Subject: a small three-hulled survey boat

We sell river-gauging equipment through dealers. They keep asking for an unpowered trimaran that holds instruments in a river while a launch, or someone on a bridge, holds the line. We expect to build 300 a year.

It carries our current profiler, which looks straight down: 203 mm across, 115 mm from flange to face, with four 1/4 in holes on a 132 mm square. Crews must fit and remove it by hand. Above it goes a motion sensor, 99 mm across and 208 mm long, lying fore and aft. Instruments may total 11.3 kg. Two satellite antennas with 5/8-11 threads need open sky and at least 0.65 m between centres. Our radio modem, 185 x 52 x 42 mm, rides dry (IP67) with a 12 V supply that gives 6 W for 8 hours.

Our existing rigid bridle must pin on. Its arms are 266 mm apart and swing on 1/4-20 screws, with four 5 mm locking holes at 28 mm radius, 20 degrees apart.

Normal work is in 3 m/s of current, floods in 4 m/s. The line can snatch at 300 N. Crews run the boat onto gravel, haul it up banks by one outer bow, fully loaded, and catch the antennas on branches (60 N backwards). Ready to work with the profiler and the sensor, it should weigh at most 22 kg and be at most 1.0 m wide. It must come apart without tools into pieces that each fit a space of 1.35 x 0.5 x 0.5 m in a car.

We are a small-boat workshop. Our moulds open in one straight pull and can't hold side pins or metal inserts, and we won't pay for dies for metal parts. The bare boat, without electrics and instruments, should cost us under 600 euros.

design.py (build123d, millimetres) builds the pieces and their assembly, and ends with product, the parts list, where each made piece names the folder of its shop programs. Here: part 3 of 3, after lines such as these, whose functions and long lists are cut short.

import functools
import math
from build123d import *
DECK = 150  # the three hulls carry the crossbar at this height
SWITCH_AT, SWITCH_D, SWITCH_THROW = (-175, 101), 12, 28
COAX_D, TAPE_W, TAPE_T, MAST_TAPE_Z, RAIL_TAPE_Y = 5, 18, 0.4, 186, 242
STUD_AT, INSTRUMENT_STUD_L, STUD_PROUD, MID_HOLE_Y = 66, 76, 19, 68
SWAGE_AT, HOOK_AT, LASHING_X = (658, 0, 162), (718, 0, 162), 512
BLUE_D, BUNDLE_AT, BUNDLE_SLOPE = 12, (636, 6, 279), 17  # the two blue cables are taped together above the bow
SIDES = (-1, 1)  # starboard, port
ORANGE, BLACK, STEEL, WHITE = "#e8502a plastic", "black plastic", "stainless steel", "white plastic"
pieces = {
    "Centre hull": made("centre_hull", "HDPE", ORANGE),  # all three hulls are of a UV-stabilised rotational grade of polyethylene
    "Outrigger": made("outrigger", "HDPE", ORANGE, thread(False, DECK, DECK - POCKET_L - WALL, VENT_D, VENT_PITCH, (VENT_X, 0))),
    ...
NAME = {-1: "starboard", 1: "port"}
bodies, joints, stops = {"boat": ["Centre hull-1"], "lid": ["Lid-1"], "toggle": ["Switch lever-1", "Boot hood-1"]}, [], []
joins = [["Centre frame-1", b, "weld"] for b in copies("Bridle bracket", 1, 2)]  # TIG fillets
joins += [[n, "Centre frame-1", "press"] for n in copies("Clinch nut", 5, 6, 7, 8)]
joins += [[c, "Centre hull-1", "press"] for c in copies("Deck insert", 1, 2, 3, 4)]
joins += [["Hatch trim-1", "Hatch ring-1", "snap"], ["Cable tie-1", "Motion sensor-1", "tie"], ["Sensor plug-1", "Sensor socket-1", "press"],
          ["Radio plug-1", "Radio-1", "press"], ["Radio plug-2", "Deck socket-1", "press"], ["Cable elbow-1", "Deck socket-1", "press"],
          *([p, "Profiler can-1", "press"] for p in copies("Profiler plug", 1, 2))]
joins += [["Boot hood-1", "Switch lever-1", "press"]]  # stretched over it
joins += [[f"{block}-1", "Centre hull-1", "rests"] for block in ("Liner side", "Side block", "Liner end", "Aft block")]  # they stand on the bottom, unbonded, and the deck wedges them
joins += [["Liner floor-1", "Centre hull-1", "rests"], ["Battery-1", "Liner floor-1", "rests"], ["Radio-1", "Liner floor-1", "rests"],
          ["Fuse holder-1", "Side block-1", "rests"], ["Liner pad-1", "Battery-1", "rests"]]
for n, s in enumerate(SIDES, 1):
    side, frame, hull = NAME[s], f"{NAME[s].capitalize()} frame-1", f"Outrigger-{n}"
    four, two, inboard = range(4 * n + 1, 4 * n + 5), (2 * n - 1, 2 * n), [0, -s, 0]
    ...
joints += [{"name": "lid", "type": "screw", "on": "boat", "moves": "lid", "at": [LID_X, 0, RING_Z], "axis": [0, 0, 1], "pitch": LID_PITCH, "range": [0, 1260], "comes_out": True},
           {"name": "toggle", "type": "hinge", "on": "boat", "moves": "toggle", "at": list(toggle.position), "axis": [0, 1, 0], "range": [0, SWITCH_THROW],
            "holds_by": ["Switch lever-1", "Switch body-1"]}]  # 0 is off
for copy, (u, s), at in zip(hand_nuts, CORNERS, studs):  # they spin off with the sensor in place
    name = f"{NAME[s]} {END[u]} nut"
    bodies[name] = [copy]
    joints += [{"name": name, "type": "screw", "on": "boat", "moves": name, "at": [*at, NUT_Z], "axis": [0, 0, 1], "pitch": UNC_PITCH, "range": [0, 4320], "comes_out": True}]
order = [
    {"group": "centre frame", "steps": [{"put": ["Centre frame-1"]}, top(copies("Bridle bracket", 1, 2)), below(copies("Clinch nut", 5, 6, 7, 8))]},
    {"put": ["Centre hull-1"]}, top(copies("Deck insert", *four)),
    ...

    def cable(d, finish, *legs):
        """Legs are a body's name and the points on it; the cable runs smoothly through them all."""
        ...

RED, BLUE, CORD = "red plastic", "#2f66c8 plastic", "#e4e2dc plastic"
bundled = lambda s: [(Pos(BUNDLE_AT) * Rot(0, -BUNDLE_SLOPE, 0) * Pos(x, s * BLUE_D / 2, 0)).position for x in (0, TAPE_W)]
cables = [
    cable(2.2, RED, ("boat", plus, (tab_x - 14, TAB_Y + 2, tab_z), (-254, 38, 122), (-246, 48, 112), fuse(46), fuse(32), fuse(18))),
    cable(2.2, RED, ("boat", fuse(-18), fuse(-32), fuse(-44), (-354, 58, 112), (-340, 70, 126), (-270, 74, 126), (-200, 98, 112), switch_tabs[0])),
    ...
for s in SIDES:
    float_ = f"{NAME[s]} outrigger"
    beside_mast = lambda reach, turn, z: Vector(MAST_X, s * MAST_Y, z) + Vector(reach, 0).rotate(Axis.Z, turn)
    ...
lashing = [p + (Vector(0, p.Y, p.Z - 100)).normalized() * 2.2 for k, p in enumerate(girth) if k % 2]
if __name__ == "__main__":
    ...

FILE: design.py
    cables += [
        *(cable(4, CORD, ("boat", (SWAGE_AT[0] + 16, 0, SWAGE_AT[2] + 2 * v), (704, 0, HOOK_AT[2] + 8 * v), (HOOK_AT[0] - 4, 0, HOOK_AT[2] + 4.5 * v), (HOOK_AT[0] - 3, 0, HOOK_AT[2]))) for v in (-1, 1)),  # the bridle's eye
        cable(3, STEEL, ("boat", (STUD_AT + 3, STUD_AT - 5, 172), (STUD_AT + 5, STUD_AT + 2, 174), (STUD_AT + 14, STUD_AT + 6, 180), (100, 70, 186), (250, 48, 178), (450, 22, 164), (620, 10, 154),
                         (HOOK_AT[0] - 6, 3, 155), (HOOK_AT[0] + 2, 3, HOOK_AT[2]), (HOOK_AT[0] - 4, 3, 168))),  # safety cable, from the eye nut to the carabiner
        *(cable(BLUE_D + 2 * TAPE_T, "#c0283c plastic", ("boat", *bundled(s))) for s in SIDES),
        cable(3, CORD, ("boat", *lashing, lashing[0])),  # a lashing round the bow keeps it up
        cable(3, CORD, ("boat", (120, 66, 182), (320, -15, 162), (LASHING_X, -86, 140))),
        cable(9, "#7d7668 plastic", ("boat", (700, 0, 240), (780, 0, 214), (850, 0, 190), (842, 0, 166), (815, 0, 148), (HOOK_AT[0] + 83, 0, 160), (822, 0, 176), (862, 0, 196), (925, 0, 226)))]  # tow line

    both = lambda name, value: {f"{side} {name}": value for side in NAME.values()}
    knobs = lambda value: {**both("aft knob", value), **both("forward knob", value)}
    product = {
        "name": "Hydrographic survey trimaran",
        "yearly": 300,
        "pieces": pieces, "bodies": bodies, "joins": joins, "joints": joints, "stops": stops, "order": order, "cables": cables,
        "tools": [{"on": "Centre frame-1", "at": [0, 0, DECK], "payload_kg": 11.3}],
        "carries": [{"on": ["Centre frame-1"], "newtons": 111}],
        "show": [{"move": {**knobs(360), **both("pin", 16)}, "seconds": 0.8},
                 {"move": {**both("slide", 70), "lid": 720}, "seconds": 1.1},
                 {"move": {**both("slide", 0), "lid": 0}, "seconds": 1.1},
                 {"move": {**knobs(0), **both("pin", 0), **both("fin screw", 90)}, "seconds": 0.8},
                 {"move": both("fin", 170), "seconds": 1.3},
                 {"move": both("fin", 135), "seconds": 0.6},
                 {"move": {**both("fin screw", 0), "toggle": SWITCH_THROW}, "seconds": 0.5}],
        # It floats level at a draught of about 67 mm, and of 84 mm with 8 kg more. The IP number is an estimate for the watertight bay.
        "spec": {"grams": 19500, "volts": 12, "watts": 6, "run_hours": 8, "ip": 67,
                 "loads": [{"on": f"Eyebolt-{n}", "newtons": 150, "way": [1, 0, 0]} for n in (1, 2)]},
    }
